**Kick-off: walk-behind glazing robot, 800 kg**

Facade crews set heavy panes where a crane can't reach: under slabs, balconies and scaffolds. They need a self-propelled vacuum glazing robot that one person walks behind, or steers from the side by radio. We'll build about 120 a year, as a mid-priced machine.

**Handling**
- 800 kg with the pane carried close in; 300 kg with the pane 2.0 m ahead of the front axle.
- Centre of a 300 kg pane up to 3.7 m.
- Panes lying flat, upright, or leaning 40° back, turned all round in their own plane.
- Swing at least 80° to one side; final sideways adjustment of 45 mm each way.
- Hold wide panes at points 2.8 m apart; shorten to suit panes 1.9 m wide.
- Vacuum holding to EN 13155: two independent circuits. Where people work below, either one alone must hold twice the load.
- Never load beyond two thirds of what would tip it. A pane stays held, and the machine stays put, without power.

**Getting about**
- Through a 1000 mm opening with the pane holder taken off.
- At most 3.5 m long when closed up, 2.5 m over any side supports, and 2200 kg.
- 3.5 km/h on concrete; a 10 % ramp without a pane.
- Recharged overnight (12 h) from a 230 V socket.
- Used outdoors, in rain and dust.

**Our shop**
We are steel fabricators who buy in hydraulics and drives. This volume won't pay for casting patterns or press dies; cheap tooling is fine for a part that repeats many times. Our deburring tumbler takes pieces up to 300 mm.

The designer's answer:

**What the load does to the machine**

The hard case is 800 kg hung ahead of the front wheels. The same weight also twists the machine when the pane is swung aside. Everything is sized from those two, then checked with the boom out.

**1. Counterweight behind, nothing in front.** Legs reaching forward under the pane would save ballast, but they meet the wall before the pane does. So the front axle is the tipping line.
- With the boom closed, the cup faces stand 1.11 m ahead of it. My mass list gives about 1550 kg·m of holding moment, so 1550 / 1.11 ≈ 1400 kg tips it.
- Ballast supplies about 890 kg·m of that. Without it, 660 / 1.11 ≈ 595 kg would tip the machine.
- The ballast is 522 kg of 20 mm slabs: 24 of about 14 kg at the sides and 8 of about 24 kg at the back, so people can hang them.

**2. A boom, not a fork mast.** A mast lifts well but needs a separate reach carriage for the 2.0 m. A boom does both.
- Two telescope stages give 650 + 500 mm. A single stage with the 890 mm that the brief needs would leave about 395 mm between its pads. Here 635 and 835 mm remain at full stroke, which lowers pad load and droop.
- Stage two is 70 × 110 × 8 tube in S355. With 800 kg and the boom closed, it sees about 11.4 kN·m at the front pad: 11.4 × 10⁶ / 67,600 = 169 MPa.
- Extending moves the head and costs about 415 kg·m, so (1550 − 415) / 2.26 ≈ 500 kg tips it at full reach. The limiter allows 335 kg.

**3. Lift.** Two 70 mm cylinders at 180 bar push 138 kN. Their lever is 341 mm at the bottom and 265 mm at the top, which gives at least 47 and 36 kN·m. The load asks about 27 near level. With 50 mm bores the bottom would give only 24.

**4. Wheels where the weight is.** Loaded, the front axle carries about 2300 kg of 2725, so drive and brake sit there, on solid tyres rated 2400 kg each.
- Rated pull is 2 × 370 / 0.23 = 3.2 kN. A 10 % ramp plus 3 % rolling drag asks 18.9 × 0.13 = 2.5 kN.
- Two close-set rear wheels steer 80° each way. The machine then turns about a point 1650 / tan 80° = 291 mm off its centreline, under one of its own front wheels.
- The steering motor gives 180 × 40/22 = 327 N·m. Whether that turns the wheels on the spot is to be tested.

**Placing the pane**

**5. Four movements at the boom's tip.**
- *Shift:* the carriage moves ±50 mm, on two 40 mm chromed rods that slide through the boom's tip.
- *Turn:* 90° left and 15° right, by a 70/25 cylinder with a 95 mm lever at the left end. That is 7.2 kN·m rated and 7.9 at peak. At a 45° boom, with the head fully turned, the load asks about 5.9. At 65° it asks about 7.6, which only peak pressure covers, and by just 4 %: if the test fails, the limiter must cut the load there.
- *Tilt:* a cylinder on the frame's own pivot would lose its lever over 180°. A rocker and two curved links keep 40 mm at both ends: 77 kN × 0.04 = 3.1 kN·m, where 2.8 is asked. In mid-range it gives 5.0 against 3.9.
- *Rotation:* a worm slewing drive, because the worm holds the pane unpowered. A full pane gripped 100 mm off centre asks 800 × 9.81 × 0.1 = 785 N·m; the drive gives 800 rated and 1200 at peak.

**6. Six cups in two triangles.** A 380 mm cup seals at about 364 mm. At 0.7 bar it pulls 7.3 kN, or 3.6 kN along an upright pane at a friction of 0.5.
- Four cups would leave two on a circuit: 7.3 kN under a 7.8 kN pane, which drops it.
- Six leave three: 10.9 kN, or 1.4 times. Twice 800 kg would need five a circuit, which crowds small panes and adds weight at the worst place. Six fall short, and a lower rating alone keeps no heavy pane from hanging over people. So four add-on cups must make up the five for panes over 550 kg, and without them the limiter stops at 550 kg; tipping load, turn, tilt and beam have to be worked out again with their weight.
- Each circuit's three cups surround the axis. Each cup slides 25 mm on a spring so that all six reach the glass.
- Release valves latch, so a pane stays held without power.

**7. A beam that comes apart.** The beam is 60 × 60 × 10 tube. Its worst hole sees 3.9 kN·m: 3.9 × 10⁶ / 22,600 ≈ 172 MPa. Extensions join over a 39 mm square 42CrMo4 bar, 230 mm deep in each tube and never welded. Without them the beam is 1.72 m wide.

**8. Folding side legs.** With a full pane on a turned head the machine would fall sideways, so two legs swing out to 2.21 m and are pinned. Two switches in series prove that each leg is out and its pin home.

**How each family is made**
- *Frame, boom and head:* mostly S355 plate, laser- or plasma-cut, and sawn box tube, welded in jigs. Bearing seats and the head's pin holes are bored or reamed after welding, since weld pull would spoil them.
- *Covers, trays and guards:* cut and bent sheet.
- *Pins:* 42CrMo4, turned; all but the legs' lock pins are ground too. A flat on each headed linkage pin, except the two on the tilt axis, lies beside a welded keeper. PTFE-lined bushes need no grease.
- *Wear pads:* bronze at the loaded front, acetal at the rear and for the shoe under the boom's mouth. The pads are shimmed or faced to suit each tube.
- *Steering gears:* 16MnCr5, hobbed and case-hardened.
- *Cup rubbers:* EPDM from a two-part mould, which 720 a year repay.
- *Edges:* pieces up to 300 mm are tumbled. Larger ones get a 0.3 mm break by hand where people touch them.

**Bought in:** transaxle, wheels, steering motor, cylinders, slewing drive, power pack, valves, vacuum pumps, batteries, controllers, tiller head, bearings and bushes.

**Lines across a moving boom**
- Four head movements would need eight hoses along the telescope. A valve block on the tip cuts that to two hoses, two vacuum tubes and one cable, in an energy chain on the left.
- Lift and telescope have their own valve bank in the body.
- The vacuum supply branches off ahead of the main contactor, so the stop button never cuts it.

**Order of assembly**
1. Weld, bore and finish the frames; press in the bushes.
2. Fit transaxle, kingpin, steering drive, tiller and wheels.
3. Fit power pack, valve bank, batteries and electrics deck; hang the ballast.
4. Build the telescope into the boom on a bench, pin the boom to the mast, then add the lift cylinders.
5. Add shift, carriage, head, rocker, links, and the tilt bracket with its rotator.
6. Fit panels and hood, then cup frame and legs. Lay the lines as their carriers go on.

For service, the batteries lift out once hood, deck and strap are off.

**Check against the brief**

The model below still lacks four changes that this text calls for: the add-on cups, the legs' higher forks, a sensor at the tiller and a steering limit for narrow openings. It can't be released without them all.

| Target | Verdict |
|---|---|
| 800 kg close in | **Missed with six cups:** the limiter stops at 550 kg. The machine's weight would allow it: 57 % of tipping load, head straight |
| 300 kg at 2.0 m | Met by estimate: 335 kg at 2.26 m; tipping test to confirm |
| Pane centre at 3.7 m | Met: 4.16 m |
| Flat to 40° back, all-round rotation | Met with the short beam, a level boom and the head straight; the long beam must first be raised or run out, clear of the floor and the lift cylinders |
| Swing 80° | Met: 90°; full load at the top of the lift to be tested |
| Shift 45 mm | Met: 50 mm |
| Holding points 2.8 m apart; 1.9 m panes | Met: 3.12 m; on the 1.72 m beam, cups at its 700 mm holes span 1.78 m |
| EN 13155, people below | **Missed at 800 kg** (1.4 times); up to 550 kg it holds twice at a friction of 0.5, with 1 % to spare. Wet glass is to be tested, and the 550 kg must come down as far as its friction does |
| Two thirds of tipping load | Limiter set so; to be tested |
| Held without power | Latching valves, worm, holding valves and spring brake see to it; how long the vacuum lasts, and whether the brake holds against the 1.9 kN of a 10 % ramp, are to be tested |
| 1000 mm opening | Met: 890 mm, legs folded, lock handles turned along the body and the tiller within 45° of straight |
| 3.5 m long; 2.5 m over supports | Met: about 3.3 m; 2.21 m |
| 2200 kg | Met: 1925 kg |
| 3.5 km/h; 10 % ramp | Speed met: 4.0 km/h. Pull met: 3.2 kN against 2.5. **Missed at a sharp crest:** the folded legs' forks hang 34 mm off the floor, and the crest rises about as much there. Forks and rollers must draw up higher for travel; how far has to be worked out with the tyres' squash, then tested on a ramp |
| Overnight charge | Met: 150 Ah at 25 A is 6 h plus the tail |
| Rain and dust | To be tested |
| Mid price | Not costed: bought-in parts and shop hours have to be priced before release |

**What I've traded away**
- Steering narrows the rear track. With the head turned, that leg folded, full lock and the boom right up, the limiter allows only 30 kg.
- The last degrees of tilt are free only with the beam on the slant.
- The boom's heel comes down toward the tiller, so high lifts are by radio only. A hand can still be there, so the tiller's stem stands 272 mm behind the steering axis, which costs length. At 152 mm the heel's corner would pass a turned tiller by only about 30 mm; here it leaves about 150, and the gauge guard and vacuum filters leave about 130. That is still too little for a head, so whoever lifts by radio must keep people away from the tiller. Care alone isn't enough: a sensor there must stop the lift while anyone is within reach of the heel.
- Turned hard over, the tiller reaches 494 mm to the side, 49 mm past the body. In the middle of a 1000 mm opening that leaves 6 mm, which would crush a hand, so the machine must be driven through with the tiller near straight. The controller needs a setting for this that stops the wheels at 37°, because the tiller can lead them by 7° and mustn't pass 45°.
- With flat batteries the machine can't be steered by hand.

design.py (build123d, millimetres) builds the pieces and their assembly, and ends with product, the parts list, where each made piece names the folder of its shop programs. Its other words: bodies: what moves as one, the first standing still; joins: how the copies of a body hold; joints: a tree, each at 0 in the pose drawn; stops: copies that meet at the end of a range; loops: pins that close a linkage; couples: gears, screws, belts and cables; rolls: how it runs on the floor; springs: their two ends; cables: drawn only; order: each copy with the way it comes from, and how far; show: about six seconds of the product at work; along: threaded on before the wire is fixed; window: a spring in windows of both bodies; yearly: how many are made in a year; spec: the ratings, loads, sizes and flows of such a product; turn: leaves its place by turning; drives: what moves each axis; tools: tool points with their payload. Part 1 of 6:

FILE: design.py
"""Walk-behind glazing robot, 800 kg. It is drawn with x forward from the rear axle, y to the left and z up, and stands turned by HEADING."""
import math

from build123d import *


HEADING = 90

# Stock, fits and fasteners
SHIM, SKIN, THIN, LIGHT, MEDIUM, PLATE, HEAVY, SLAB = 1, 2, 3, 5, 8, 12, 20, 30  # sheet and plate
RUN = 0.05  # a pin is this much under its bush
BUSH_FIT, TAPER_FIT, BEARING_FIT = 0.08, 0.04, 0.015  # each is this much over its seat; the bearings also lie against shoulders
LUG_PLAY = 0.3  # a cut hole in a welded lug is this much over its pin; in the head they are reamed or bored after welding instead
SLIP = 0.4  # a cut hole is this much over the boss that is welded into it
END_PLAY = 0.5  # a pin is this much longer than its grip, and a hub is this far from each lug
STACK_PLAY = 1  # and this much where two stock plates and the piece between them make up the grip, which then scatters by 0.8
EDGE_BREAK = 0.3  # on the cut edges that a hand meets, where the piece is too large to tumble
PIVOT_PIN, TILT_PIN, BIG_PIN, STUB_PIN, LINK_PIN = 50, 40, 35, 30, 22
BUSH = {PIVOT_PIN: (55, 40, 65), TILT_PIN: (44, 26, 53), BIG_PIN: (39, 26, 47), STUB_PIN: (34, 20, 0), LINK_PIN: (25, 12, 0)}  # outside, length in all, flange; lined with PTFE, they need no grease
BUSH_WALL = {d: (outside - d) / 2 for d, (outside, _, _) in BUSH.items()}  # a flange is as thick as the wall
ROCKER_BUSH, LIFT_BUSH, TURN_BUSH = 20, 40, 30  # lengths of plain bushes
CAP = {LINK_PIN: (34, 4), STUB_PIN: (50, 5), BIG_PIN: (50, 5), TILT_PIN: (50, 5)}  # a pin's head and cap: across, thick
HEAD_FLAT, KEEPER, KEEPER_PLAY = 4, (6, 20), 0.3  # a flat on each head lies beside a welded keeper (square, long), so that the pin can't turn
DOWEL, DOWEL_HOLE = (10, 24), 14  # it is pressed in halfway, and enters a blind hole this deep
DIAMOND = (9.95, 2, 7)  # the second dowel of a pair has a diamond head, which only clocks and takes up 0.22 along the pair: across its lands, their width, across its edges
DIAMOND_SHANK, DIAMOND_FIT = (6, 9), 0.015  # the head's shoulder lies on the plate, and the blind hole's floor keeps the pin in
DOWEL_SEATS = (DOWEL[0], DIAMOND_SHANK[0])
CLEAR = {3: 3.4, 4: 4.5, 5: 5.5, 6: 6.6, 8: 9, 10: 11, 12: 13, 16: 18, 20: 22}
G14, PORT_THREAD = 13.16, 12  # pipe thread G1/4
PITCH = {3: 0.5, 4: 0.7, 5: 0.8, 6: 1, 8: 1.25, 10: 1.5, 12: 1.75, G14: 1.337, 16: 2, 20: 2.5, 22: 1.5, 40: 1.5}
SPANNER = {4: 7, 8: 13, 10: 16, 12: 18, 16: 24, 20: 30}
NUT_HEIGHT = {4: (3.2, 5), 12: (10.8, 14.4), 20: (18, 24)}  # the hexagon, and with its nylon collar
PLAIN_WASHER = (8.4, 16, 1.6)  # ISO 7089

# Wheels
WHEELBASE, FRONT_TYRE, REAR_TYRE = 1650, 460, 406
FRONT_AXLE_Z, REAR_AXLE_Z = FRONT_TYRE / 2, REAR_TYRE / 2
FRONT_FLANGE_Y, FRONT_BOLTS, RIM_DISC = 309, (50, 4), 10  # bolts: radius, count
REAR_HUB_Y, REAR_HUB, REAR_BOLTS = 92, (100, 78), (80, 6)  # hub: across, long
REAR_FLANGE_AT, REAR_DISC, RIM_BOLTS = 44, 8, (86, 6)  # these bolts join the halves of a rear rim
WHEEL_BEARING, SPACER_D = (40, 80, 18), 50  # 6208: a wheel that scrubs sideways puts 12 kN on the inner one, which bears 19, and 120 MPa on the journal
BEARING_LANDS, BEARING_BALL, BEARING_EDGE, SHOULDER_R = (52.6, 70), 12, 1.1, 1  # its seals lie between these diameters; a journal's shoulder is rounded under its edge
STUB_RELIEF, STUB_END = (16.4, REAR_HUB[1] - 2, REAR_HUB[1] + 3), REAR_HUB[1] + 32  # the relief behind the M20 thread: across, from, to

# Base frame
RAIL_Z, RAIL_H, RAIL_W, RAIL_WALL, RAIL_Y, RAIL_X = 155, 100, 50, 6, 323, 313
RAIL_TOP = RAIL_Z + RAIL_H / 2
SOCKET_X, SOCKET_W, SOCKET_Y = 1291, 90, 416
FLOOR_Z = 135
SKID_X, FLOOR_GLANDS = (RAIL_X, 600), [(1200, -240), (1200, 240)]
BEARER_Y, BEARER_W, BEARER_H, BEARER_TOP = 150, 60, 80, 185
SADDLE_BOLTS = [(x, y) for x in (-32, 32) for y in (-BEARER_Y, BEARER_Y)]
BUMPER_X, BUMPER_Y, BUMPER_Z, TOW_Y, TOW_EYE = 1890, 406, (140, 310), 230, (45, 235)

# Mast; the bulkheads, shoulders and its front lean back, u ahead of the bulkheads and v up them
LEAN, LEAN_X = 13, 344
PIVOT = (224, 1166)
MAST_Y, MAST_DEPTH, MAST_HUB, MAST_TOP = 57, 168, 90, 1090
MAST_BACK = [(RAIL_X, RAIL_TOP), (215, 420), (185, 660), (165, 1060)]
MAST_SLOT, MAST_SLOT_SIZE = (262, 955), (90, 56)
SHOULDER_Y, SHOULDER_V = 175, (470, 628, 703)
LIFT_FOOT, LIFT_Y, LIFT_EYE = (228, 595), 138, (64, 42)  # eye: across, wide
LIFT_LUG_Y = [LIFT_Y + way * (LIFT_EYE[1] / 2 + 1 + PLATE / 2) for way in (-1, 1)]
LIFT_GRIP = LIFT_EYE[1] + 2 + 2 * PLATE
STOP_Z, STOP_PLATE, STOP_SCREWS = 960, (88, 76), [(y, z) for y in (-31, 31) for z in (-30, 30)]
LAMP_V, LAMP_SCREWS = 735, [(-20, 0), (20, 0)]
MAST_CLAMP, BOOM_CLAMP, RETURN_CLAMP, CLAMP_PITCH, CLAMP_RISE = (200, 1024), (169, 133), (940, 137), 30, 14
MAST_WING_V, HOSE_WAY = (-10, 200), (130, 74)  # the mast's front widens to the rails
HOSE_WAY_V, LIFT_HOSE_V, TILLER_WAY_Z, STEER_WAY_Z = 370, 600, 720, 600  # hose and cable holes
LOOM_HOLE, HOSE_HOLE, ARM_HOLE, LEAD_HOLE, STEM_WAY, LAMP_HOLE, LAMP_LEAD_V = 64, 50, 25, 18, 20, 14, LAMP_V - 40
GROMMETS = {"Loom grommet": (LOOM_HOLE, 54, LIGHT, 69), "Hose grommet": (HOSE_HOLE, 45, PLATE, 55), "Arm grommet": (ARM_HOLE, 19, LIGHT, 28),  # hole, bore, wall, flange
            "Motor grommet": (LEAD_HOLE, 10, LIGHT, 21), "Stem grommet": (STEM_WAY, 15, THIN, 25), "Lamp grommet": (LAMP_HOLE, 10, PLATE, 18)}

# Covers
FRAME_Y = 309
PANEL_Y = FRAME_Y + MEDIUM
HOOD_Y = PANEL_Y + 2 * SKIN + 0.3
NOSE_X, SEAM_X, ARCH = BUMPER_X - THIN, 1072, 262
HOOD_LINE = [(222, 696), (1150, 696), (1690, 538), (1884, 430)]  # the hood's edge along the side
HOOD_CROWN, HOOD_FLAT, HOOD_LIP, HOOD_NOTCH_X = 36, 160, 28, 412
HOOD_SCREWS = [[50 + 192 * k for k in range(5)], [120, 310, 500], [110]]  # along each length
HOOD_SCREW_DROP, PANEL_DROP = 17, 7
REAR_SCREWS = [(LEAN_X + 36 - (z - RAIL_TOP) * math.tan(math.radians(LEAN)), z) for z in (245, 360, 475, 590)]
SEAM_SCREWS = [[(SEAM_X + way * 11, z) for z in (247, 385, 523, 657)] for way in (-1, 1)]
LOUVRE, LOUVRE_SIZE, LOUVRE_SLOTS = (782, 372), (293, 8), (12, 19.6)  # slots: count, pitch
VENT, VENT_SIZE, VENT_SLOTS, VENT_COVER = (1249, 435), (198, 6), (17, 14.5), (280, 290)
VENT_SCREWS = [(VENT[0] + i * x, VENT[1] + j * z) for x, z in ((98, 135), (130, 106)) for i in (-1, 1) for j in (-1, 1)]
PULL, PULL_SIZE = (581, 570), (92, 80)
PULL_SCREWS = [(x, z) for x in (-40, 40) for z in (-33, 33)]

# Ballast and its carrier
CARRIER_X, CARRIER_Z, CARRIER_Y = -155, (420, 652), MAST_Y + HEAVY
COVER_TOP = CARRIER_Z[1] + PLATE
COVER_SCREWS = [(x, y) for x in (-120, 150) for y in (-MAST_Y - HEAVY / 2, MAST_Y + HEAVY / 2)]
BALLAST_Z, SIDE_SLABS, REAR_SLABS = (414, COVER_TOP), 12, 8
BALLAST_Y = CARRIER_Y + SIDE_SLABS * HEAVY
SIDE_BOLTS, END_BOLTS, HAND_SLOT = [(-86, 566), (109, 566)], [(0, 617), (0, 495)], (115, 32)
SIDE_STUD, END_STUD, STUD_WASHER = 310, 230, (21, 60, 4)  # M20 studs, long enough for slabs that are all 1.3 over size

# Steering
AXLE_BLOCK, PILOT = (80, 160), (0.2, 5)  # square, long; kingpin and stub axles stand in recesses: play, depth
AXLE_TOP = REAR_AXLE_Z + AXLE_BLOCK[0] / 2
KINGPIN_FOOT, STUB_D = AXLE_TOP - PILOT[1], 50
HOUSING_D, HOUSING_Z, SEAT_Z = 100, (265, CARRIER_Z[0] + PLATE), (297, 412)
TAPER, LOWER_TAPER, CUP_SHOULDER = (40, 80, 19.75), (55, 80, 17), 73  # 30208 above and 32911 below; the housing's bore between their cups
TAPER_RACES = {TAPER: (16, 32.4, 36.4, 28), LOWER_TAPER: (14, 35.5, 38.4, 34)}  # the cup's width, its race's two radii, and the radius of the cone's back
SEAL, SHANK, KINGPIN_TOP, LOCK_NUT = (65, 8), 35, 505, (58, 9)
KINGPIN_PILOT, KINGPIN_CONE = 55, (SEAT_Z[0] + 5, SEAT_Z[1] - 5)  # above its pilot the foot is bevelled for the weld; the shaft tapers between its journals
KINGPIN_THREAD = (SEAT_Z[1] + TAPER[2] - 2, 450)  # M40x1.5 for a KM8 nut
MODULE, GEAR_TEETH, PINION_TEETH, BACKLASH = 2.5, 40, 22, 0.15
TOOTH_HRC, TOOTH_CASE = 60, 0.5  # both gears are case-hardened: the rated torque puts 1330 MPa on their flanks, which then bear 1500
GEAR_Z, GEAR_FACE, GEAR_HUB, GEAR_TOP, GEAR_PINS = KINGPIN_THREAD[1], 30, 60, 560, (492, 540)
PINION_X = MODULE * (GEAR_TEETH + PINION_TEETH) / 2
MOTOR_SHAFT, MOTOR_REACH, MOTOR_D, KEY = 25, 50, 90, (8, 15.8)  # DIN 6885 key: width, keyway's depth from the axis
PINION_HUB = (40, GEAR_Z - CARRIER_Z[0])  # it runs in a bush in the carrier's floor: across, long
TILLER_HOLE, TILLER_PLAY = 16, 7.1  # the column's cross hole is wider than its pin: the tiller leads by up to this angle, and the motor follows it
CENTRING_SPRING, SPRING_X, SPRING_WINDOW = (2, 12, 9, 37), -36, 32  # wire, outside, coils, free length: it brings the tiller back to the wheels with 3.2 N m, and gives 6 at full lead
CAGE_GAP, CAGE_WINDOW, VANE_WINDOW = 6, 10.6, 17  # between the cage's two plates; the windows' widths
CAGE_SCREWS, CAGE_POSTS = (24, 120), [(-28, -37), (-28, 37)]  # screws: radius, angle to each side
SPRING_Z = GEAR_TOP + LIGHT + CAGE_GAP / 2
SPIGOT_Z, SPIGOT_FLAT, VANE_PLAY = (KINGPIN_TOP + 5, GEAR_TOP + 20), (13.5, GEAR_TOP + 14), 0.15  # the flat: from the axis, up to
LEDGE_X, LEDGE_TOP, LEDGE_SCREWS = (42, 122), 486, (52, 108)
STEER_RANGE, STEER_PEG, STEER_PEG_Y = 80, (20, 20), 63
COLUMN_BOSS, COLUMN_COLLAR, COLUMN_DISC, COVER_POST = (110, 36), 60, (120, 708), (-76, 25, 42)  # disc: across, height; post: place, across, high
THRUST_Z = COVER_TOP + COLUMN_BOSS[1] + 4 + BUSH_WALL[PIVOT_PIN]  # the collar stands on the bush's flange, so the tiller's weight is on the chassis and not on the gear
ARM_Y, ARM_TOP, ARM_BOTTOM = 30, [(-367, 835), (-42, 835), (-12, 812), (70, 812)], [(-367, 783), (-84, 783), (-62, 750), (70, 750)]
ARM_CABLE, STEM_CABLE_X = (-80, 808), -310
STEM_Y, STEM_BOLTS, HEAD_BOLT = 35, [(-325, 883), (-294, 866)], (-308, 1133)
STEM_FOOT, STEM_TOP, STEM_FRONT, STEM_BACK = 842, 1175, -272, (-363, -344)  # so far back that the boom's heel, guard and filters leave a hand about 130 at any lift and any turn of the tiller
STEM_GAP = 1  # the left side is only screwed on, and clears the walls by this: the screws close both sides on lugs and spigot, whatever their width
STEM_NOTCH, SADDLE_DROPS, SADDLE_SCREW_Y = (36, 60), (104, 247), 16  # the back wall's foot is open: wide, high; two saddles hold the tiller's lead behind it
TILLER_LEAD, CABLE_SADDLE = 12, (44, 12, 18)
TILLER_RAKE, TILLER_REACH = 38, 200
SENSOR_X, SENSOR_Z, SENSOR_SCREWS = 100, 856, [(135, -11), (135, 11)]
MAGNET, MAGNET_GAP = (10, 5), 2

# Outriggers, drawn from their hinge pins: x forward, y outward
HINGE, ROOT, OUTRIGGER, OUTRIGGER_DROP = (1150, 375), (60, 75, 105), 60, 5  # root: wide, high, long
LOCK_AT, LOCK_PIN, LOCK_HOLE = 50, 20, 20.5  # the drive's peak pull at the roller is 109 kN on the pin, which yields at 237
LOCK_HEAD, LOCK_HANDLE, LOCK_TIP = (30, 24), (12, 24, 120), 24  # head: across, high; handle: rod, grip, reach; the tip stands this far below the lower plate
PEG, PEGS = 16, [(38, 48), (-48, -38)]
FORK_AT, FORK_W, FORK_GAP, FORK_Z, ROLLER = 668, 72, 34, (34, 152), (100, 30)
ROLLER_Z = (55, 90)  # the axle has two holes: 5 clear of the floor for work, 12 under the tube and its weld; and 40 clear for travel, inside the tube
LEG_SWITCH, FINE_PITCH = (20, 37), 1  # M12x1; the root covers it only when the leg is out
PIN_SWITCH, SWITCH_LUG = (-22.5, 14), 26  # a second one, in series, sees the lock pin's tip only when it is right home: behind the pin, below the plate
OUTRIGGER_LENGTH = (FORK_AT - ROOT[2] + ROOT[0] / 2) / math.cos(math.radians(OUTRIGGER_DROP))
HINGE_PLATE = 10
HINGE_GRIP = ROOT[1] + 3 + 2 * HINGE_PLATE
LOCK_SHANK = HINGE_GRIP + LOCK_TIP

CHARGER_AT, CHARGER = (-150, -165), (215, 120, 55)

# Inside the body
BATTERY, BATTERY_X, STRAP_RODS = (170, 485, 240), (683, 871), (576, 978)
BATTERY_PLAY, BATTERY_RIM, BATTERY_CORNER = 5, 8, 8  # each case has a pocket of its own, with this play a side for its scatter and swelling; a 6 mm sponge strip keeps it snug
PILLARS, PILLAR_D, DECK_Z = [(x, y) for x in (580, 975) for y in (-255, 255)], 20, 440
PACK_X, PACK_SCREWS = 1085, [(x, y) for x in (-80, 80) for y in (-45, 5)]
BANK_X, BANK_SCREWS, SECTIONS = 1235, [(0, -125), (0, 125)], (-60, 0, 60)
DECK_UNITS = {  # place, size: each has a foot with a screw at either end
    "Traction controller": ((880, -130), (150, 200, 70)), "Logic controller": ((880, 110), (110, 170, 45)),
    "Radio receiver": ((745, 175), (80, 110, 45)), "Main contactor": ((745, -185), (60, 80, 80)), "Fuse box": ((745, -55), (60, 100, 40))}
PUMP_AT, PUMP_SIZE = [(640, -130), (640, 130)], (80, 170, 100)
BOARD_PLUGS = [(-25, -24), (25, -24), (-19, 24), (19, 24)]  # supply, control, and the two pumps
BOARD_AT, BOARD, BOARD_HOLES, STANDOFF = (745, 55), (96, 64, 1.6), [(x, y) for x in (-43, 43) for y in (-27, 27)], 10

# Boom, drawn from its pivot
BOOM_PITCH, LIFT_RANGE = 4, (-12, 69)
BOOM_Y, BOOM_Z, HEEL_X, MOUTH_X = 59, (96, 254), -195, 1270  # inside
BOOM_OUT, BOOM_TOP, BOOM_MID = BOOM_Y + MEDIUM, BOOM_Z[1] + MEDIUM, sum(BOOM_Z) / 2
MAST_HUB_Y = BOOM_Y - BUSH_WALL[PIVOT_PIN] - END_PLAY
BOOM_BOTTOM_X = (150, 1190)
DOUBLER, FLAG_SCREW = (120, 10), (-42, 0)
LIFT_HEAD, BRIDGE, BRIDGE_Z = (995, -15), (70, 40), 42
LIFTING_BAR, LIFTING_BAR_D = (412, 370), 28
RATING_Z, RATING_PLATE, RATING_SCREWS = 215, (100, 80), [(y, z) for y in (-44, 44) for z in (-34, 34)]
SHOE_PIN, SHOE, SHOE_EAR = (1228, 78), (60, 50), 32
MOUTH_PAD_AT, MOUTH_PAD, MOUTH_COVER = 1177, (182, 120), (176, 116)
MOUTH_SCREWS = [(x, z) for x in (-75, 0, 75) for z in (-45, 0, 45) if (x, z) != (0, 0)] + [(x, z) for x in (-48, 48) for z in (-24, 24)]
TRAY_X, TRAY_Z, TRAY_W, TRAY_SCREWS = (368, 1024), (107, 157), 72, [(696 + x, 78) for x in (-250, 250, 0)]
TANK_X, TANK_AXIS, TANK_SCREWS = (315, 665), (113, 68), [(288, 78), TRAY_SCREWS[2]]
TUBE_WAY = (215, TANK_AXIS[1] + 2)
CHAIN_TRAY_X, CHAIN_TRAY_W = (TRAY_X[0], 1085), 146  # on the left
CHAIN_BEND, CHAIN_R, CHAIN_ENDS, CHAIN_Y = (360, 222), 95, (1015, 1090), (124, 204)  # 655 of it lie in the tray, and the full stroke takes 575
MANIFOLD_X, MANIFOLD, MANIFOLD_SCREWS = (-109, 33), (100, 50), [(-100, 0), (-15, 0)]
GAUGE_X, GAUGE_Y, FILTER_X, FILTER_Y, GALLERY_Z = -45, 33, (-83, 10), 104, 28
BANJO = (22, 32)  # the ring's height, the bolt's length
GUARD, GUARD_W, GUARD_SCREWS = [(210, BOOM_TOP), (170, BOOM_TOP), (139, 393), (-64, 400)], 110, [(196, -35), (196, 35)]
GUARD_CORNER = 20  # the guard ends over the dials, and leaves a hand's room to the tiller at full lift
ANGLE_SENSOR_X, ANGLE_SENSOR = 290, (50, 60, 25)
LENGTH_SENSOR_AT, LENGTH_SENSOR = (860, 250), (70, 70, 32)  # on the left: of its 2000 of wire, 265 are out with the boom closed and 1415 at full reach

# Telescope
STAGE_1, STAGE_1_X, STAGE_1_WALL = (100, 140), (-110, 1385), 6
STAGE_2, STAGE_2_X, STAGE_2_WALL, TIP_Z = (70, 110), (-40, 1395), 8, (100, 250)
STROKE_1, STROKE_2 = 650, 500
PAD, WIDE_PAD, PAD_ROOM = (80, 45), (80, 82), 8.7  # each is as wide as its face is flat, and leaves 0.3 against the tube
PAD_SCREWS = {PAD: [(-14, 0), (14, 0)], WIDE_PAD: [(x, y) for x in (-14, 14) for y in (-25, 25)]}
STAGE_1_PADS, STAGE_2_PADS = [WIDE_PAD] * 4, [PAD, PAD, WIDE_PAD, WIDE_PAD]  # top, bottom, left, right
PAD_WEAR = 2.5  # heads and tips of screws lie this far under a pad's face; rear pads are faced to suit the tube, front pads shimmed by 0 to 2
REAR_PAD_1_X, FRONT_PAD_X, REAR_PAD_2_X, TOP_PAD_X = -60, 1345, 10, 1225
RAM_Y, RAM_Z, RAM_1_PIN_X, RAM_2_PIN_X, RAM_SCREW = 29, 298, 420, 1440, 24
COLLAR_X, COLLAR_TOP, ROD_END = 1310, 336, 40
COLLAR_STRAP_X, PAD_SCREW_WAY = (COLLAR_X + PLATE, STAGE_1_X[1] - 6), 15  # the front pads' screws go in through the collar's straps and cheeks
RAM_LUG_Y, RAM_LUG_R = 8, 26  # a lug beside each rod's eye shortens the pin's span

# Side shift and side turn; the guide rods run in wrapped bushes, ISO 3547
GUIDE_BORE = 40  # shaft diameter
GUIDE_OD = 44  # housing bore
GUIDE_L = 40  # length
GUIDE_WALL = 2.0  # wall thickness
GUIDE_CH = 1  # length of the 20 degree lead-in outside
BRACKET_Y, GUIDE_X, GUIDE_Z, SLEEVE, SHIFT = 50, 1525, (70, 300), (56, 130), 50
HEAD_Z = sum(GUIDE_Z) / 2
SHIFT_RAM_X, SHIFT_RAM, SHIFT_FLANGE, SHIFT_SCREWS, SHIFT_ARM_Y = 1462, 50, (84, 16), (34, 4), 145
SHIFT_ARM_ROOT = 130
HEAD_VALVE_AT, HEAD_VALVE, SHELF_X, SHELF_Y = (1280, 138), (240, 100, 60), (1060, 1400, 1480), (82, 210)  # it hangs under the shelf, on the left
HEAD_SECTIONS, HEAD_PORT_Y, HEAD_NIPPLE, HEAD_WINDOW = (-75, -25, 25, 75), 16, 24, (190, 62)  # turn, shift, tilt, rotation
HEAD_VALVE_SCREWS = [(x, y) for x in (-108, 108) for y in (-40, 40)]
CARRIAGE_X, CARRIAGE_Y = 1566, 118
CARRIAGE_FRONT = CARRIAGE_X + HEAVY
TURN_X, TURN_LUG_Z, TURN_RANGE, NECK_HUB = 1645, (82, 288), (-15, 90), 70
TURN_TRUNNION, TURN_EYE, TURN_BLOCK = (1562, -190), (1675, -186), 86  # set for a 95 mm lever at the left end of the turn
NECK_HUB_Z = (TURN_LUG_Z[1] - TURN_LUG_Z[0]) / 2 - BUSH_WALL[BIG_PIN] - END_PLAY
NECK_Z, NECK_Y, NECK_SIDE_X, HEAD_BACK_X = (110, 260), 40, TURN_X + 30, 1842
LEVER_HEEL = 20  # the two edges of a lever that run into the hub would meet this far behind the turn pin
TRUNNION_FLANGE, TRUNNION_SCREWS, TRUNNION_REACH = (64, 7), (23, 4), 32
LIFT_PORT = (190, 0, 92)  # for a pressure sensor, on the cylinder's side of its holding valve
VALVE_PORT = 30  # a holding valve stands on two banjo bolts
EYE, TURN_ROD_EYE = (46, 24), (56, 32)  # rod eyes: across, wide

# Tilt; the bracket is drawn from the tilt axis, x toward the cups
TILT_AXIS, TILT_TRUNNION, TILT_POSE, TILT_RANGE = (2100, 115), (1737, 455), 8, (-128, 52)
ROCKER_AXIS, ROCKER_EYE, ROCKER_TIP, LINK_FOOT = (1909, 224), (1931, 438), (2017, 489), (129, 154)  # set for a 40 mm lever at both ends of the tilt
CHEEK_Y, CHEEK_R, TILT_BOSS, ROCKER_HUB = 62, 45, (60, 49.5), 40  # boss: across, where the pin's head lies inside it
ROCKER_Y, LINK_Y, LINK_LUG_Y, LINK_T, LINK_R, LINK_BOW = 13, 26, 39, PLATE, 25, 20  # the bow is flat enough to pass the middle cup holder
LINK_SPACER_D, STACKED_GRIPS = 30, (2 * (LINK_Y + LINK_T), 2 * (BRACKET_Y + PLATE))  # over the two links, and over the tip's cheeks
EAR_Y, TILT_PLATE_X, TILT_PLATE_Z = CHEEK_Y + PLATE + BUSH_WALL[TILT_PIN] + END_PLAY, 84, 105
ROTATOR_Z, ROTATOR_X, ROTATOR_SCREWS = -5, (TILT_PLATE_X + HEAVY, 205, 218), (60, 6)
RING_SCREWS = [(i * y, j * z) for y, z in ((40, 66), (66, 40)) for i in (-1, 1) for j in (-1, 1)]
WORM, SWIVEL_BACK = (165, 118), TILT_PLATE_X - 24
SWIVEL_PORT, ROTATOR_DOWELS, RING_DOWELS = (39, 42), (-60, 60), (-75, 75)
BEAM_TUBES = (38, 13)  # two vacuum tubes lie on the beam's front
CLAMP_PAD, HEAD_PORTS = (25, 54, 20), (13, 14)  # the head's hose clamps stand on welded pads; the swivel's two nipples face the tilt axis: from its middle, long
NECK_CLAMP_X, BACK_CLAMP_Z, CHEEK_CLAMP, EAR_CLAMP = 1770, 144, (1925, 150), (52, 45)
HOSE_LOOP = (-160, 200, -100)  # from the tilt axis, and can't reach the cup frame at any tilt

# Cup frame, drawn from the rotator's axis
TUBE, TUBE_WALL, TUBE_HOLE = 50, 5, 13
BEAM, BEAM_WALL, BEAM_CORNER = 60, 10, 6  # cold-drawn; 800 kg on six cups is 3.9 kN m at the first hole: 172 MPa, so it takes twice that without set
TUBE_X = ROTATOR_X[2] + PLATE + BEAM / 2
STAR_R, STAR_ARM, STAR_BOLT, STAR_INNER_BOLT = 130, 210, 180, 70
BEAM_Y, BEAM_END, BEAM_HOLES, SPLICE_BOLTS = 860, 1830, [250 + 75 * k for k in range(8)], (705, 805)
EXTENSION_HOLES, STRAP_Y, STRAP = [975 + 195 * k for k in range(5)], (345, 850), (16, 1.5)
SPLICE, SPLICE_CHAMFER, SPLICE_Y = 39, 2, (630, 1090)  # 1 under the bore, and 230 deep in each tube: 210 MPa at the joint and 235 at a bolt, where it yields at 650
SLIDE_PLAY = 2  # what is pushed along a tube is this much wider than it
UPRIGHT_Y, UPRIGHT_FOOT, HOLE_PITCH, UPRIGHT_STRAPS = EXTENSION_HOLES[3], (BEAM + SLIDE_PLAY) / 2, 78, (490, 245)
STAR_PACKER, JOINT_PACKER = (BEAM - TUBE) / 2, (35, 30)  # packers make the uprights up to the beam's depth: thick; wide, long
FRONT_PACKER, NUT_ROOM = STAR_PACKER + 3, 28  # a carrier slides with 3 to spare; its nut bears on the beam and draws the back plate against it
MIDDLE_CUP_Z, MIDDLE_TOP, END_CUP_Z, END_TOP, JOINT_PLATE = 355, 535, 290, 575, 130
HOLDER, HOLDER_WALL, HOLDER_L = 60, 4, 75
HOLDER_SHIFT = (HOLDER - TUBE) / 2 - HOLDER_WALL  # its back wall lies on the upright, and so does the side that the knob draws in: the stem stays free in its holes
CUP_ROOM, CUP_TRAVEL = 104, 25  # from holder to cup plate; each stem slides on a spring, and the lip takes 1
STEM_GUIDE, STEM_FLANGE, STEM_D, STEM_PLAY = (32, 22), (46, 5), 40, 0.15  # guide: across, bore
STEM_STUD, STUD_THREAD = (12, 190), 30  # its nut stops the stroke, and carries the pull
CUP_SPRING = (2.5, 20, 15, 122)  # wire, outside, coils, free length: 90 N at rest, 215 pushed home
CUP, CUP_DISC, CUP_SCREWS, CUP_PORT = 380, (260, 15), [(x, y) for x in (-30, 30) for y in (-52, 52)], 85
CUP_WAY, CUP_CHANNEL = 16, (CUP - 36, 8, 2)  # three channels lead the vacuum across the face and out under the lip: long, wide, deep
CUP_PAD, CUP_LIP = 6, 17  # the rubber under the disc; the lip's reach beyond the disc's face

X, Y, Z = Vector(1, 0, 0), Vector(0, 1, 0), Vector(0, 0, 1)
SIDES = (-1, 1)  # right, left
ON = (Align.CENTER, Align.CENTER, Align.MIN)
UNDER = (Align.CENTER, Align.CENTER, Align.MAX)
CUT = Mode.SUBTRACT

LEANING = Pos(LEAN_X, 0, RAIL_TOP) * Rot(0, -LEAN, 0)
BOOM = Pos(PIVOT[0], 0, PIVOT[1]) * Rot(0, BOOM_PITCH, 0)
TILT_ON_BOOM = Pos(TILT_AXIS[0], 0, TILT_AXIS[1]) * Rot(0, -TILT_POSE, 0)
TILT = BOOM * TILT_ON_BOOM
FRAME = TILT * Pos(0, 0, ROTATOR_Z)


# ---------------------------------------------------------------- sketch helpers

def at(point, way=Z, x=None):
    """A place whose z axis points along way."""
    way = Vector(way)
    return Location(Plane(origin=point, x_dir=x or (Y if abs(way.X) > 0.9 else X), z_dir=way))


def spot(frame, x, y, z):
    return (frame * Pos(x, y, z)).position


def xz(point, y=0):
    return Vector(point[0], y, point[1])


def circle_of(radius, count, start=0):
    return [(radius * math.cos(a), radius * math.sin(a)) for k in range(count) for a in [math.radians(start + 360 * k / count)]]


def closed(runs):
    """A face from runs of one point (a corner), two (a chamfer) or three (an arc), joined by lines."""
    edges = []
    for run, following in zip(runs, runs[1:] + runs[:1]):
        if len(run) > 1:
            edges.append(Edge.make_three_point_arc(*run) if len(run) == 3 else Edge.make_line(*run))
        if (run[-1] - following[0]).length > 1e-6:
            edges.append(Edge.make_line(run[-1], following[0]))
    return Face(Wire(edges))


def outline(*corners):
    """A polygon; a corner's third number rounds it, or chamfers it if negative."""
    runs = []
    for before, corner, after in zip(corners[-1:] + corners[:-1], corners, corners[1:] + corners[:1]):
        p, size = Vector(*corner[:2]), corner[2] if len(corner) > 2 else 0
        a, b = ((Vector(*q[:2]) - p).normalized() for q in (before, after))
        half = math.acos(a.dot(b)) / 2
        if size > 0:
            reach = size / math.tan(half)
            runs.append([p + a * reach, p + (a + b).normalized() * (size / math.sin(half) - size), p + b * reach])
        else:
            runs.append([p - a * size, p - b * size] if size else [p])
    return closed(runs)


def around(*circles):
    """A taut line anticlockwise round circles (x, y, r); r is 0 at a corner and negative in a hollow."""
    ways = [math.atan2(b[1] - a[1], b[0] - a[0]) - math.asin((b[2] - a[2]) / math.dist(a[:2], b[:2])) for a, b in zip(circles, circles[1:] + circles[:1])]
    runs = []
    for (x, y, r), enter, leave in zip(circles, ways[-1:] + ways[:-1], ways):
        turn = (leave - enter) % math.tau if r > 0 else -((enter - leave) % math.tau)
        runs.append([Vector(x + r * math.sin(a), y - r * math.cos(a)) for a in ((enter, enter + turn / 2, leave) if r else (0,))])
    return closed(runs)


def folded(line, t, radius):
    """The section of a bent sheet that lies to the left of line."""
    points = [Vector(*p) for p in line]
    lefts = [Z.cross(b - a).normalized() for a, b in zip(points, points[1:])]
    near, far = [], []
    for p, a, b in zip(points, lefts[:1] + lefts, lefts + lefts[-1:]):
        turn, q = a.cross(b).Z, p + (a + b) * (t / (1 + a.dot(b)))
        near.append((p.X, p.Y, 0 if abs(turn) < 1e-9 else radius + t * (turn > 0)))
        far.append((q.X, q.Y, 0 if abs(turn) < 1e-9 else radius + t * (turn < 0)))
    return outline(*near, *far[::-1])


def box_tube(w, h, wall, corner=None):
    corner = corner or 1.5 * wall
    with BuildSketch() as section:
        RectangleRounded(w, h, corner)
        if corner > wall:
            RectangleRounded(w - 2 * wall, h - 2 * wall, corner - wall, mode=CUT)
        else:
            Rectangle(w - 2 * wall, h - 2 * wall, mode=CUT)
    return section.sketch


def holes(d, *points):
    """Cuts round holes in the sketch at hand."""
    with Locations(*points):
        Circle(d / 2, mode=CUT)


def rod(d, start, end, mode=Mode.ADD):
    """Adds a cylinder from start to end to the part at hand, or drills it."""
    span = Vector(end) - Vector(start)
    add(Solid.make_cylinder(d / 2, span.length, Plane(origin=start, z_dir=span)), mode=mode)


def block(xs, ys, zs, mode=Mode.ADD):
    add(Solid.make_box(xs[1] - xs[0], ys[1] - ys[0], zs[1] - zs[0], Plane(origin=(xs[0], ys[0], zs[0]))), mode=mode)


def tapped(d, depth, *places, deep=None):
    """Drills and taps blind holes down from places in the part at hand."""
    core, deep = round(d - PITCH[d], 1) / 2, deep or depth + 3 * PITCH[d]
    section = outline((0, 0), (d / 2, 0), (d / 2, -depth), (core, -depth), (core, -deep), (0, -deep - 0.6 * core))
    cutter = Solid.revolve(Plane.XZ * section, 360, Axis.Z)
    add([place * cutter for place in places], mode=CUT)


def deburred(blank, thickness, mouths=False, facing=None):
    """A plate or folded sheet with its outline, its slots and the mouths of open holes broken on both sides; or only the cut faces that look one way, if the others are welded."""
    with BuildPart() as piece:
        add(blank)
        across = lambda edge: abs(edge.length - thickness) < 1e-3
        cut_faces = piece.faces().filter_by(lambda face: any(map(across, face.edges())) and (facing is None or face.normal_at().dot(facing) > 0.99))
        chamfer([edge for face in cut_faces for edge in face.edges() if not across(edge) and (mouths or not edge.is_closed)], EDGE_BREAK)
    return piece.part


def deburred_tube(tube):
    """A sawn box tube with both ends and the mouths of its holes broken."""
    with BuildPart() as piece:
        add(tube)
        ends = piece.faces().filter_by(lambda face: any(len(wire.edges()) > 3 for wire in face.inner_wires())).sort_by(SortBy.AREA)[:2]
        outside = piece.faces().filter_by(GeomType.PLANE).filter_by(lambda face: face.normal_at().dot(face.center() - tube.bounding_box().center()) > 0)
        chamfer(ends.edges() + outside.edges().filter_by(lambda edge: edge.is_closed), EDGE_BREAK)
    return piece.part


def teeth(count):
    """The outline of an involute spur gear, 20 degrees, with a tooth on +x."""
    pitch, angle = MODULE * count / 2, math.radians(20)
    base, root, tip = pitch * math.cos(angle), pitch - 1.25 * MODULE, pitch + MODULE
    involute = lambda a: math.tan(a) - a
    half = lambda r: (math.pi * MODULE / 2 - BACKLASH) / (2 * pitch) + involute(angle) - involute(math.acos(min(base / r, 1)))
    low, runs = max(base, root + 0.3), []
    for k in range(count):
        flank = lambda r, way: Vector(r, 0).rotate(Axis.Z, 360 * k / count + way * math.degrees(half(r)))
        runs += [[flank(root, -1)], [flank(r, -1) for r in (low, (2 * low + tip) / 3, tip)], [flank(r, 1) for r in (tip, (2 * low + tip) / 3, low)], [flank(root, 1)]]
    return closed(runs)


def lean_x(z, u=0):
    """Where the plane u ahead of the bulkheads lies at height z."""
    return LEAN_X + u / math.cos(math.radians(LEAN)) - (z - RAIL_TOP) * math.tan(math.radians(LEAN))


def hood_frame(k):
    (x0, z0), (x1, z1) = HOOD_LINE[k:k + 2]
    return Pos(x0, 0, z0) * Rot(0, math.degrees(math.atan2(z0 - z1, x1 - x0)), 0)


def hood_screws(*lengths):
    return [(p.X, p.Z) for k in lengths for s in HOOD_SCREWS[k] for p in [spot(hood_frame(k), s, 0, -HOOD_SCREW_DROP)]]


def mast_back_at(z):
    """The place on the mast's back at height z, facing rearward."""
    (x0, z0), (x1, z1) = next(pair for pair in zip(MAST_BACK, MAST_BACK[1:]) if z < pair[1][1])
    return at((x0 + (x1 - x0) * (z - z0) / (z1 - z0), 0, z), (z0 - z1, 0, x1 - x0), Y)


def pad_places(section, x, inward=0):
    """The middles of a stage's four faces at x, or of their insides, facing out."""
    return [at(Vector(x, 0, BOOM_MID) + way * (size / 2 - inward), way) for way, size in ((Z, section[1]), (-Z, section[1]), (Y, section[0]), (-Y, section[0]))]


def foot_screws(size):
    return [(0, way * (size[1] / 2 + 9)) for way in SIDES]


OUTLETS = [at((FILTER_X[0], MANIFOLD[0] / 2, GALLERY_Z), Y), at((FILTER_X[1], -GAUGE_Y, MANIFOLD[1]), Z, Y)]
MANIFOLD_PORTS = [port for x, y, last, outlet in ((FILTER_X[0], GAUGE_Y, FILTER_X[0], OUTLETS[0]), (FILTER_X[1], -GAUGE_Y, GAUGE_X, OUTLETS[1])) for port in (  # place, depth
    (at((MANIFOLD_X[1], y, GALLERY_Z), X), MANIFOLD_X[1] - last - 3), (at((x, -MANIFOLD[0] / 2, GALLERY_Z), -Y), MANIFOLD[0] / 2 + y),
    (at((GAUGE_X, y, MANIFOLD[1])), MANIFOLD[1] - GALLERY_Z), (outlet, MANIFOLD[1] - GALLERY_Z))]
LINK_END = spot(TILT_ON_BOOM, *xz(LINK_FOOT))
LINK_LENGTH = (LINK_END - xz(ROCKER_TIP)).length


def swung(point, centre, axis, angle):
    return centre + (point - centre).rotate(Axis((0, 0, 0), axis), angle)


def ram_reach(foot, head, centre, axis, angle):
    """From a cylinder's foot to its head, when the head has swung by angle about centre."""
    return (swung(head, centre, axis, angle) - foot).length


def tilt_reach(angle):
    """The same for the tilt cylinder, through link and rocker."""
    axis, tip = xz(ROCKER_AXIS), xz(ROCKER_TIP)
    span, arm = swung(LINK_END, xz(TILT_AXIS), -Y, angle) - axis, (tip - axis).length
    swing = math.atan2(span.Z, span.X) + math.acos((arm ** 2 + span.length ** 2 - LINK_LENGTH ** 2) / (2 * arm * span.length))
    return ram_reach(xz(TILT_TRUNNION), xz(ROCKER_EYE), axis, -Y, math.degrees(swing - math.atan2((tip - axis).Z, (tip - axis).X)))


# Pin to pin: closed, as drawn, open
LIFT_RAM = [ram_reach(spot(LEANING, *xz(LIFT_FOOT)), spot(BOOM, *xz(LIFT_HEAD)), xz(PIVOT), -Y, a) for a in (LIFT_RANGE[0], 0, LIFT_RANGE[1])]
TURN_RAM = [ram_reach(Vector(*TURN_TRUNNION), Vector(*TURN_EYE), X * TURN_X, Z, a) for a in (TURN_RANGE[0], 0, TURN_RANGE[1])]
TILT_RAM = [tilt_reach(a) for a in (TILT_RANGE[1], 0, TILT_RANGE[0])]


# ---------------------------------------------------------------- chassis

def make_base_rail():
    """Drawn from its mitre, with the outer face on y = 0."""
    with BuildPart() as rail:
        extrude(Plane.YZ * Pos(RAIL_W / 2, 0) * box_tube(RAIL_W, RAIL_H, RAIL_WALL), amount=SOCKET_X - RAIL_X)
        split(bisect_by=Plane(origin=(0, 0, 0), z_dir=(1, -1, 0)))
        rod(8, (400, RAIL_W + 1, 0), (400, RAIL_W / 2, 0), CUT)  # vent
    return rail.part


def make_rear_rail():
    with BuildPart() as rail:
        extrude(Plane.XZ * Pos(RAIL_W / 2, 0) * box_tube(RAIL_W, RAIL_H, RAIL_WALL), amount=RAIL_Y, both=True)
        for side in SIDES:
            split(bisect_by=Plane(origin=(0, side * RAIL_Y, 0), z_dir=(-1, -side, 0)))
    return rail.part


def make_socket_tube():
    with BuildPart() as tube:
        extrude(Plane.XZ * box_tube(SOCKET_W, RAIL_H, RAIL_WALL), amount=SOCKET_Y, both=True)
        for side in SIDES:
            rod(14, (0, side * (SOCKET_Y - 45), RAIL_H / 2), (0, side * (SOCKET_Y - 45), 0), CUT)
    return tube.part


def make_floor():
    with BuildPart() as floor:
        with BuildSketch(Plane.XY.offset(FLOOR_Z)):
            y = RAIL_Y - RAIL_W
            add(outline((RAIL_X + RAIL_W, -y, -10), (SOCKET_X, -y, -10), (SOCKET_X, y, -10), (RAIL_X + RAIL_W, y, -10)))
            holes(12, *[(x, 0) for x in STRAP_RODS])
            holes(10, *[(PACK_X + x, y) for x, y in PACK_SCREWS], *[(BANK_X + x, y) for x, y in BANK_SCREWS])
            holes(G14, *FLOOR_GLANDS)
        extrude(amount=-SLAB)
    return floor.part


def make_skid_plate():
    (back, front), y = SKID_X, RAIL_Y - RAIL_WALL
    with BuildPart() as skid:
        with BuildSketch(Plane.XY.offset(RAIL_Z - RAIL_H / 2)):
            add(outline((back + RAIL_WALL, -y, 10), (front, -y, 10), (front, y, 10), (back + RAIL_WALL, y, 10)))
        extrude(amount=-PLATE)
    return skid.part


def make_axle_bearer():
    with BuildPart() as bearer:
        extrude(Plane.YZ.offset(SOCKET_X + SOCKET_W) * box_tube(BEARER_W, BEARER_H, MEDIUM), amount=BUMPER_X - SOCKET_X - SOCKET_W)
        for x in {x for x, _ in SADDLE_BOLTS}:
            rod(CLEAR[12], (WHEELBASE + x, 0, -BEARER_H), (WHEELBASE + x, 0, BEARER_H), CUT)
    return bearer.part


def make_bumper():
    low, high = BUMPER_Z
    with BuildPart() as bumper:
        with BuildSketch(Plane.YZ):
            add(outline((-BUMPER_Y, low, 10), (BUMPER_Y, low, 10), (BUMPER_Y, high, -35), (-BUMPER_Y, high, -35)))
        extrude(amount=HEAVY)
    return bumper.part


def make_tow_lug():
    with BuildPart() as lug:
        with BuildSketch(Plane.XZ):
            add(around((0, -45, 0), (TOW_EYE[0], 0, 24), (0, 45, 0)))
            holes(18, (TOW_EYE[0], 0))
        extrude(amount=HEAVY / 2, both=True)
    return lug.part


def make_mast_side():
    with BuildPart() as side:
        with BuildSketch(Plane.XZ):
            add(around((RAIL_X + RAIL_W, FLOOR_Z, 0), (lean_x(FLOOR_Z, MAST_DEPTH), FLOOR_Z, 0), (lean_x(MAST_TOP, MAST_DEPTH), MAST_TOP, 0), (*PIVOT, 70),
                       *[(*p, 0) for p in MAST_BACK[::-1]], (RAIL_X + RAIL_W, RAIL_TOP, 0)))
            holes(MAST_HUB + SLIP, PIVOT)
            holes(6, MAST_CLAMP)
            with Locations(MAST_SLOT):
                SlotOverall(*MAST_SLOT_SIZE, rotation=90 + LEAN, mode=CUT)
        extrude(amount=PLATE / 2, both=True)
    return side.part


def make_mast_back():
    (x0, z0), (x1, z1) = MAST_BACK[:2]
    with BuildPart() as back:
        extrude(Plane.XZ * folded([*MAST_BACK[:0:-1], (x0 + (x1 - x0) / 20, z0 + (z1 - z0) / 20)], LIGHT, 10), amount=MAST_Y - PLATE, both=True)
        for d, z, y, up in [(50, STOP_Z, 0, 0), (LOOM_HOLE, TILLER_WAY_Z, 0, 0), (LEAD_HOLE, STEER_WAY_Z, 0, 0)] + [(5, STOP_Z, y, up) for y, up in STOP_SCREWS]:
            rod(d, spot(mast_back_at(z), y, up, 1), spot(mast_back_at(z), y, up, -LIGHT - 1), CUT)
    return back.part


def make_mast_front():
    v = lambda z: (z - RAIL_TOP - MAST_DEPTH * math.sin(math.radians(LEAN))) / math.cos(math.radians(LEAN))
    rail = RAIL_Y - RAIL_W
    half = [(rail, v(FLOOR_Z), -6), (rail, MAST_WING_V[0]), (MAST_Y, MAST_WING_V[1], 30), (MAST_Y, SHOULDER_V[0] - 120, 30), (SHOULDER_Y, SHOULDER_V[0]), (SHOULDER_Y, SHOULDER_V[1], 10), (MAST_Y, SHOULDER_V[2]), (MAST_Y, v(MAST_TOP))]
    with BuildPart() as front:
        with BuildSketch(Plane.YZ.offset(MAST_DEPTH)):
            add(outline(*half, *[(-y, *rest) for y, *rest in half[::-1]]))
            with Locations((0, HOSE_WAY_V)):
                SlotOverall(*HOSE_WAY, rotation=90, mode=CUT)
            holes(HOSE_HOLE, (0, LIFT_HOSE_V))
            holes(LAMP_HOLE, (0, LAMP_LEAD_V))
            holes(6, *[(y, LAMP_V + up) for y, up in LAMP_SCREWS])
        extrude(amount=PLATE)
    return front.part


def make_mast_hub():
    bore, half = BUSH[PIVOT_PIN][0] / 2, MAST_HUB_Y
    with BuildPart() as hub:
        with BuildSketch(Plane.XZ):
            add(outline((bore, -half, -2), (MAST_HUB / 2, -half, -1), (MAST_HUB / 2, half, -1), (bore, half, -2)))
        revolve(axis=Axis.Z)
    return hub.part


def make_bulkhead():
    with BuildPart() as bulkhead:
        with BuildSketch(Plane.YZ):
            add(outline((MAST_Y, 0), (FRAME_Y, 0), (FRAME_Y, 500), (SHOULDER_Y, 532), (SHOULDER_Y, SHOULDER_V[1], 10), (MAST_Y, SHOULDER_V[2])))
        extrude(amount=LIGHT / 2, both=True)
    return bulkhead.part


def make_shoulder():
    with BuildPart() as shoulder:
        section = folded([(SHOULDER_Y, SHOULDER_V[0]), (SHOULDER_Y, SHOULDER_V[1]), (MAST_Y + 2.7, SHOULDER_V[2] - 1.7)], LIGHT, LIGHT + 2)
        extrude(Plane.YZ * section, amount=(MAST_DEPTH - LIGHT) / 2, both=True)
    return shoulder.part

def make_lift_lug():
    with BuildPart() as lug:
        with BuildSketch(Plane.XZ):
            add(around((MAST_DEPTH + PLATE, LIFT_FOOT[1] - 60, 0), (*LIFT_FOOT, LIFT_EYE[0] / 2), (MAST_DEPTH + PLATE, LIFT_FOOT[1] + 30, 0)))
            holes(BIG_PIN + LUG_PLAY, LIFT_FOOT)
        extrude(amount=PLATE / 2, both=True)
    return lug.part


def body_side():
    """The body's side from the rail up to the hood, with the wheel arch."""
    top = [(x, z - PANEL_DROP) for x, z in HOOD_LINE]
    with BuildSketch() as side:
        add(outline((LEAN_X, RAIL_TOP), (NOSE_X, RAIL_TOP), (NOSE_X, top[3][1] - 3), top[2], top[1], (lean_x(top[0][1]), top[0][1])))
        holes(2 * ARCH, (WHEELBASE, FRONT_AXLE_Z))
        with Locations((WHEELBASE, FRONT_AXLE_Z - 50)):
            Rectangle(2 * ARCH, 100, mode=CUT)
    return side.sketch


def make_side_frame():
    low, high = RAIL_TOP + 40, HOOD_LINE[0][1] - 50
    with BuildPart() as frame:
        with BuildSketch(Plane.XZ):
            add(body_side())
            add(outline((lean_x(low, 60), low, 20), (SEAM_X - 35, low, 20), (SEAM_X - 35, high, 20), (lean_x(high, 60), high, 20)), mode=CUT)
            with Locations(VENT):
                RectangleRounded(VENT_SIZE[0] + 12, 244, 6, mode=CUT)
            holes(6, *hood_screws(0, 1, 2), *REAR_SCREWS, *SEAM_SCREWS[0], *SEAM_SCREWS[1], *VENT_SCREWS)
        extrude(amount=MEDIUM / 2, both=True)
    return frame.part


def make_nose_plate():
    eave = HOOD_LINE[3][1] - 6
    with BuildPart() as nose:
        with BuildSketch(Plane.YZ):
            half = [(PANEL_Y, BUMPER_Z[1] - 40), (PANEL_Y, eave), (HOOD_FLAT, eave + HOOD_CROWN + 3)]
            add(outline(*half, *[(-y, z) for y, z in half[::-1]]))
        extrude(amount=THIN)
    return nose.part


def make_deck_pillar():
    with BuildPart() as pillar:
        Cylinder(PILLAR_D / 2, DECK_Z - FLOOR_Z, align=UNDER)
        tapped(8, 16, Pos())
    return pillar.part


# ---------------------------------------------------------------- covers

def make_rear_panel():
    with BuildPart() as panel:
        with BuildSketch(Plane.XZ):
            add(body_side())
            split(bisect_by=Plane.YZ.offset(SEAM_X - 0.5), keep=Keep.BOTTOM)
            with Locations(LOUVRE), GridLocations(0, LOUVRE_SLOTS[1], 1, LOUVRE_SLOTS[0]):
                SlotOverall(*LOUVRE_SIZE, mode=CUT)
            with Locations(PULL):
                RectangleRounded(PULL_SIZE[0] - 24, PULL_SIZE[1] - 12, 4, mode=CUT)
            holes(CLEAR[4], *[(PULL[0] + x, PULL[1] + z) for x, z in PULL_SCREWS])
            holes(CLEAR[6], *hood_screws(0), *REAR_SCREWS, *SEAM_SCREWS[0])
        extrude(amount=SKIN / 2, both=True)
    return panel.part


def make_front_panel():
    with BuildPart() as panel:
        with BuildSketch(Plane.XZ):
            add(body_side())
            split(bisect_by=Plane.YZ.offset(SEAM_X + 0.5))
            with Locations(VENT):
                RectangleRounded(VENT_SIZE[0] + 12, 244, 6, mode=CUT)
            holes(CLEAR[6], *hood_screws(1, 2), *SEAM_SCREWS[1], *VENT_SCREWS)
        extrude(amount=SKIN / 2, both=True)
    return panel.part


def make_vent_cover():
    with BuildPart() as cover:
        with BuildSketch(Plane.XZ):
            with Locations(VENT):
                RectangleRounded(*VENT_COVER, 16)
                with GridLocations(0, VENT_SLOTS[1], 1, VENT_SLOTS[0]):
                    SlotOverall(*VENT_SIZE, mode=CUT)
            holes(CLEAR[6], *VENT_SCREWS)
        extrude(amount=SKIN / 2, both=True)
    return cover.part


def hood_length(k):
    """One of the hood's three folded lengths, mitred to its neighbours."""
    ways = [(xz(b) - xz(a)).normalized() for a, b in zip(HOOD_LINE, HOOD_LINE[1:])]
    length, own = math.dist(*HOOD_LINE[k:k + 2]), Plane(hood_frame(k))
    mitre = lambda other: own.to_local_coords(own.origin + ways[k] + ways[min(max(other, 0), 2)])
    half = [(HOOD_Y, -HOOD_LIP), (HOOD_Y, 0), (HOOD_FLAT, HOOD_CROWN)]
    with BuildPart() as hood:
        extrude(Plane.YZ.offset(-20) * folded(half + [(-y, z) for y, z in half[::-1]], SKIN, SKIN), amount=length + 40, dir=X)
        split(bisect_by=Plane(origin=(0, 0, 0), z_dir=mitre(k - 1)))
        split(bisect_by=Plane(origin=(length, 0, 0), z_dir=-mitre(k + 1)))
        for s in HOOD_SCREWS[k]:
            rod(CLEAR[6], (s, -HOOD_Y - 1, -HOOD_SCREW_DROP), (s, HOOD_Y + 1, -HOOD_SCREW_DROP), CUT)
    return hood.part


def make_hood_top():
    lean = HOOD_CROWN / (HOOD_Y - HOOD_FLAT)
    with BuildPart() as hood:
        add(hood_length(0))
        split(bisect_by=Plane.YZ.offset(SEAM_X - 0.5 - HOOD_LINE[0][0]), keep=Keep.BOTTOM)
        with BuildSketch(Plane.YZ):
            half = [(SHOULDER_Y + 4 - HOOD_CROWN * lean + z * lean, z) for z in (0, HOOD_CROWN + 1)]
            add(outline(*half, *[(-y, z) for y, z in half[::-1]]))
        extrude(amount=HOOD_NOTCH_X - HOOD_LINE[0][0], dir=X, mode=CUT)
    return hood.part


def make_hood_brow():
    with BuildPart() as hood:
        add(hood_length(0))
        split(bisect_by=Plane.YZ.offset(SEAM_X + 0.5 - HOOD_LINE[0][0]))
    return hood.part


def make_hood_slope():
    return hood_length(1)


def make_hood_nose():
    return hood_length(2)


# ---------------------------------------------------------------- ballast

def make_carrier_side():
    low, high = CARRIER_Z
    with BuildPart() as side:
        with BuildSketch(Plane.XZ):
            add(outline((CARRIER_X + HEAVY, low), (lean_x(low, -20), low), (lean_x(high, -20), high), (CARRIER_X + HEAVY, high)))
            holes(20, *SIDE_BOLTS)
            holes(30, *[(0, z) for z in GEAR_PINS])  # the gear's pins go in here
        extrude(amount=HEAVY / 2, both=True)
        tapped(8, 16, *[Pos(x, 0, high) for x in {x for x, _ in COVER_SCREWS}])
    return side.part


def make_carrier_end():
    with BuildPart() as end:
        with BuildSketch(Plane.YZ):
            add(outline((-CARRIER_Y, CARRIER_Z[0]), (CARRIER_Y, CARRIER_Z[0]), (CARRIER_Y, CARRIER_Z[1]), (-CARRIER_Y, CARRIER_Z[1])))
            holes(20, *END_BOLTS)
        extrude(amount=HEAVY)
    return end.part


def make_carrier_floor():
    with BuildPart() as floor:
        with BuildSketch(Plane.XY.offset(CARRIER_Z[0])):
            add(outline((CARRIER_X + HEAVY, -MAST_Y), (MAST_BACK[1][0] - 4, -MAST_Y), (MAST_BACK[1][0] - 4, MAST_Y), (CARRIER_X + HEAVY, MAST_Y)))
            holes(HOUSING_D - 10 + SLIP, (0, 0))
            holes(BUSH[PINION_HUB[0]][0], (PINION_X, 0))
        extrude(amount=PLATE)
    return floor.part


def make_carrier_cover():
    with BuildPart() as cover:
        with BuildSketch(Plane.XY.offset(CARRIER_Z[1])):
            add(outline((CARRIER_X, -CARRIER_Y), (MAST_BACK[2][0] - 3, -CARRIER_Y), (MAST_BACK[2][0] - 3, CARRIER_Y), (CARRIER_X, CARRIER_Y)))
            holes(PIVOT_PIN + 8, (0, 0))
            holes(CLEAR[8], *COVER_SCREWS)
            holes(6, *SENSOR_SCREWS)
        extrude(amount=PLATE)
    return cover.part


def make_column_boss():
    bore, (d, high) = BUSH[PIVOT_PIN][0] / 2, COLUMN_BOSS
    with BuildPart() as boss:
        with BuildSketch(Plane.XZ):
            add(outline((bore, 0, -1), (d / 2, 0, -1), (d / 2, high - 12, -2), (d / 2 - 16, high - 12), (d / 2 - 16, high + 4, -2), (bore, high + 4, -1)))
        revolve(axis=Axis.Z)
    return boss.part


def make_cover_post():
    with BuildPart() as post:
        Cylinder(COVER_POST[1] / 2, COVER_POST[2], align=ON)
    return post.part


def make_side_slab():
    low, high = BALLAST_Z
    with BuildPart() as slab:
        with BuildSketch(Plane.XZ):
            add(outline((CARRIER_X + 2, low, 15), (lean_x(low, -46), low, 20), (lean_x(high, -46), high, 20), (CARRIER_X + 2, high, 15)))
            with Locations((22, high - 45)):
                RectangleRounded(*HAND_SLOT, 8, mode=CUT)
            holes(CLEAR[20], *SIDE_BOLTS)
        extrude(amount=HEAVY / 2, both=True)
    return slab.part


def make_rear_slab():
    low, high = BALLAST_Z
    with BuildPart() as slab:
        with BuildSketch(Plane.YZ):
            with Locations((0, (low + high) / 2)):
                RectangleRounded(2 * BALLAST_Y, high - low, 20)
            with Locations(*[(side * 118, high - 60) for side in SIDES]):
                RectangleRounded(*HAND_SLOT, 8, mode=CUT)
            holes(CLEAR[20], *END_BOLTS)
        extrude(amount=-HEAVY)
    return slab.part


# ---------------------------------------------------------------- steering and tiller

def make_kingpin_housing():
    (low, high), r, seat = HOUSING_Z, HOUSING_D / 2, (TAPER[1] - TAPER_FIT) / 2
    with BuildPart() as housing:
        with BuildSketch(Plane.XZ):
            add(outline((seat, low, -1), (r, low, -1), (r, CARRIER_Z[0]), (r - 5, CARRIER_Z[0]), (r - 5, high, -1), (seat, high, -1),
                        (seat, SEAT_Z[1]), (CUP_SHOULDER / 2, SEAT_Z[1]), (CUP_SHOULDER / 2, SEAT_Z[0]), (seat, SEAT_Z[0])))
        revolve(axis=Axis.Z)
    return housing.part


def make_kingpin():
    shoulder, pilot, land, lower, upper = SEAT_Z[0] - LOWER_TAPER[2], KINGPIN_PILOT / 2, SEAL[0] / 2, LOWER_TAPER[0] / 2, TAPER[0] / 2
    with BuildPart() as pin:
        with BuildSketch(Plane.XZ):
            add(outline((0, KINGPIN_FOOT), (pilot, KINGPIN_FOOT, -1), (pilot, AXLE_TOP), (land, AXLE_TOP + land - pilot), (land, shoulder, -1),
                        (lower, shoulder, SHOULDER_R), (lower, KINGPIN_CONE[0]), (upper, KINGPIN_CONE[1]), (upper, GEAR_Z, -1.5),
                        ((SHANK - RUN) / 2, GEAR_Z), ((SHANK - RUN) / 2, KINGPIN_TOP, -1), (0, KINGPIN_TOP)))
        revolve(axis=Axis.Z)
        rod(12, (0, -SHANK, GEAR_PINS[0]), (0, SHANK, GEAR_PINS[0]), CUT)
    return pin.part


def make_steering_stop():
    """A horseshoe under the kingpin housing: the peg on the axle meets its ends."""
    with BuildPart() as stop:
        with BuildSketch():
            Circle(STEER_PEG_Y + 13)
            holes(TAPER[1] + 4, (0, 0))
            ends = [(Vector(STEER_PEG[0] / 2 * side, -r).rotate(Axis.Z, side * STEER_RANGE)) for side, r in ((-1, 30), (-1, 120), (1, 120), (1, 30))]
            add(outline(*[(p.X, p.Y) for p in ends[:2]], (-120, -120), (120, -120), *[(p.X, p.Y) for p in ends[2:]]), mode=CUT)
        extrude(amount=-PLATE)
    return stop.part


def make_steering_peg():
    with BuildPart() as peg:
        Cylinder(STEER_PEG[0] / 2, STEER_PEG[1], align=ON)
    return peg.part


AXLE_RECESSES = [(at(Z * AXLE_BLOCK[0] / 2), KINGPIN_PILOT + PILOT[0])] + [(at(Y * (side * AXLE_BLOCK[1] / 2), Y * side), STUB_D + PILOT[0]) for side in SIDES]


def make_axle_block():
    with BuildPart() as axle:
        Box(AXLE_BLOCK[0], AXLE_BLOCK[1], AXLE_BLOCK[0])
        for place, d in AXLE_RECESSES:
            with Locations(place):
                Cylinder(d / 2, PILOT[1], align=UNDER, mode=CUT)
    return axle.part
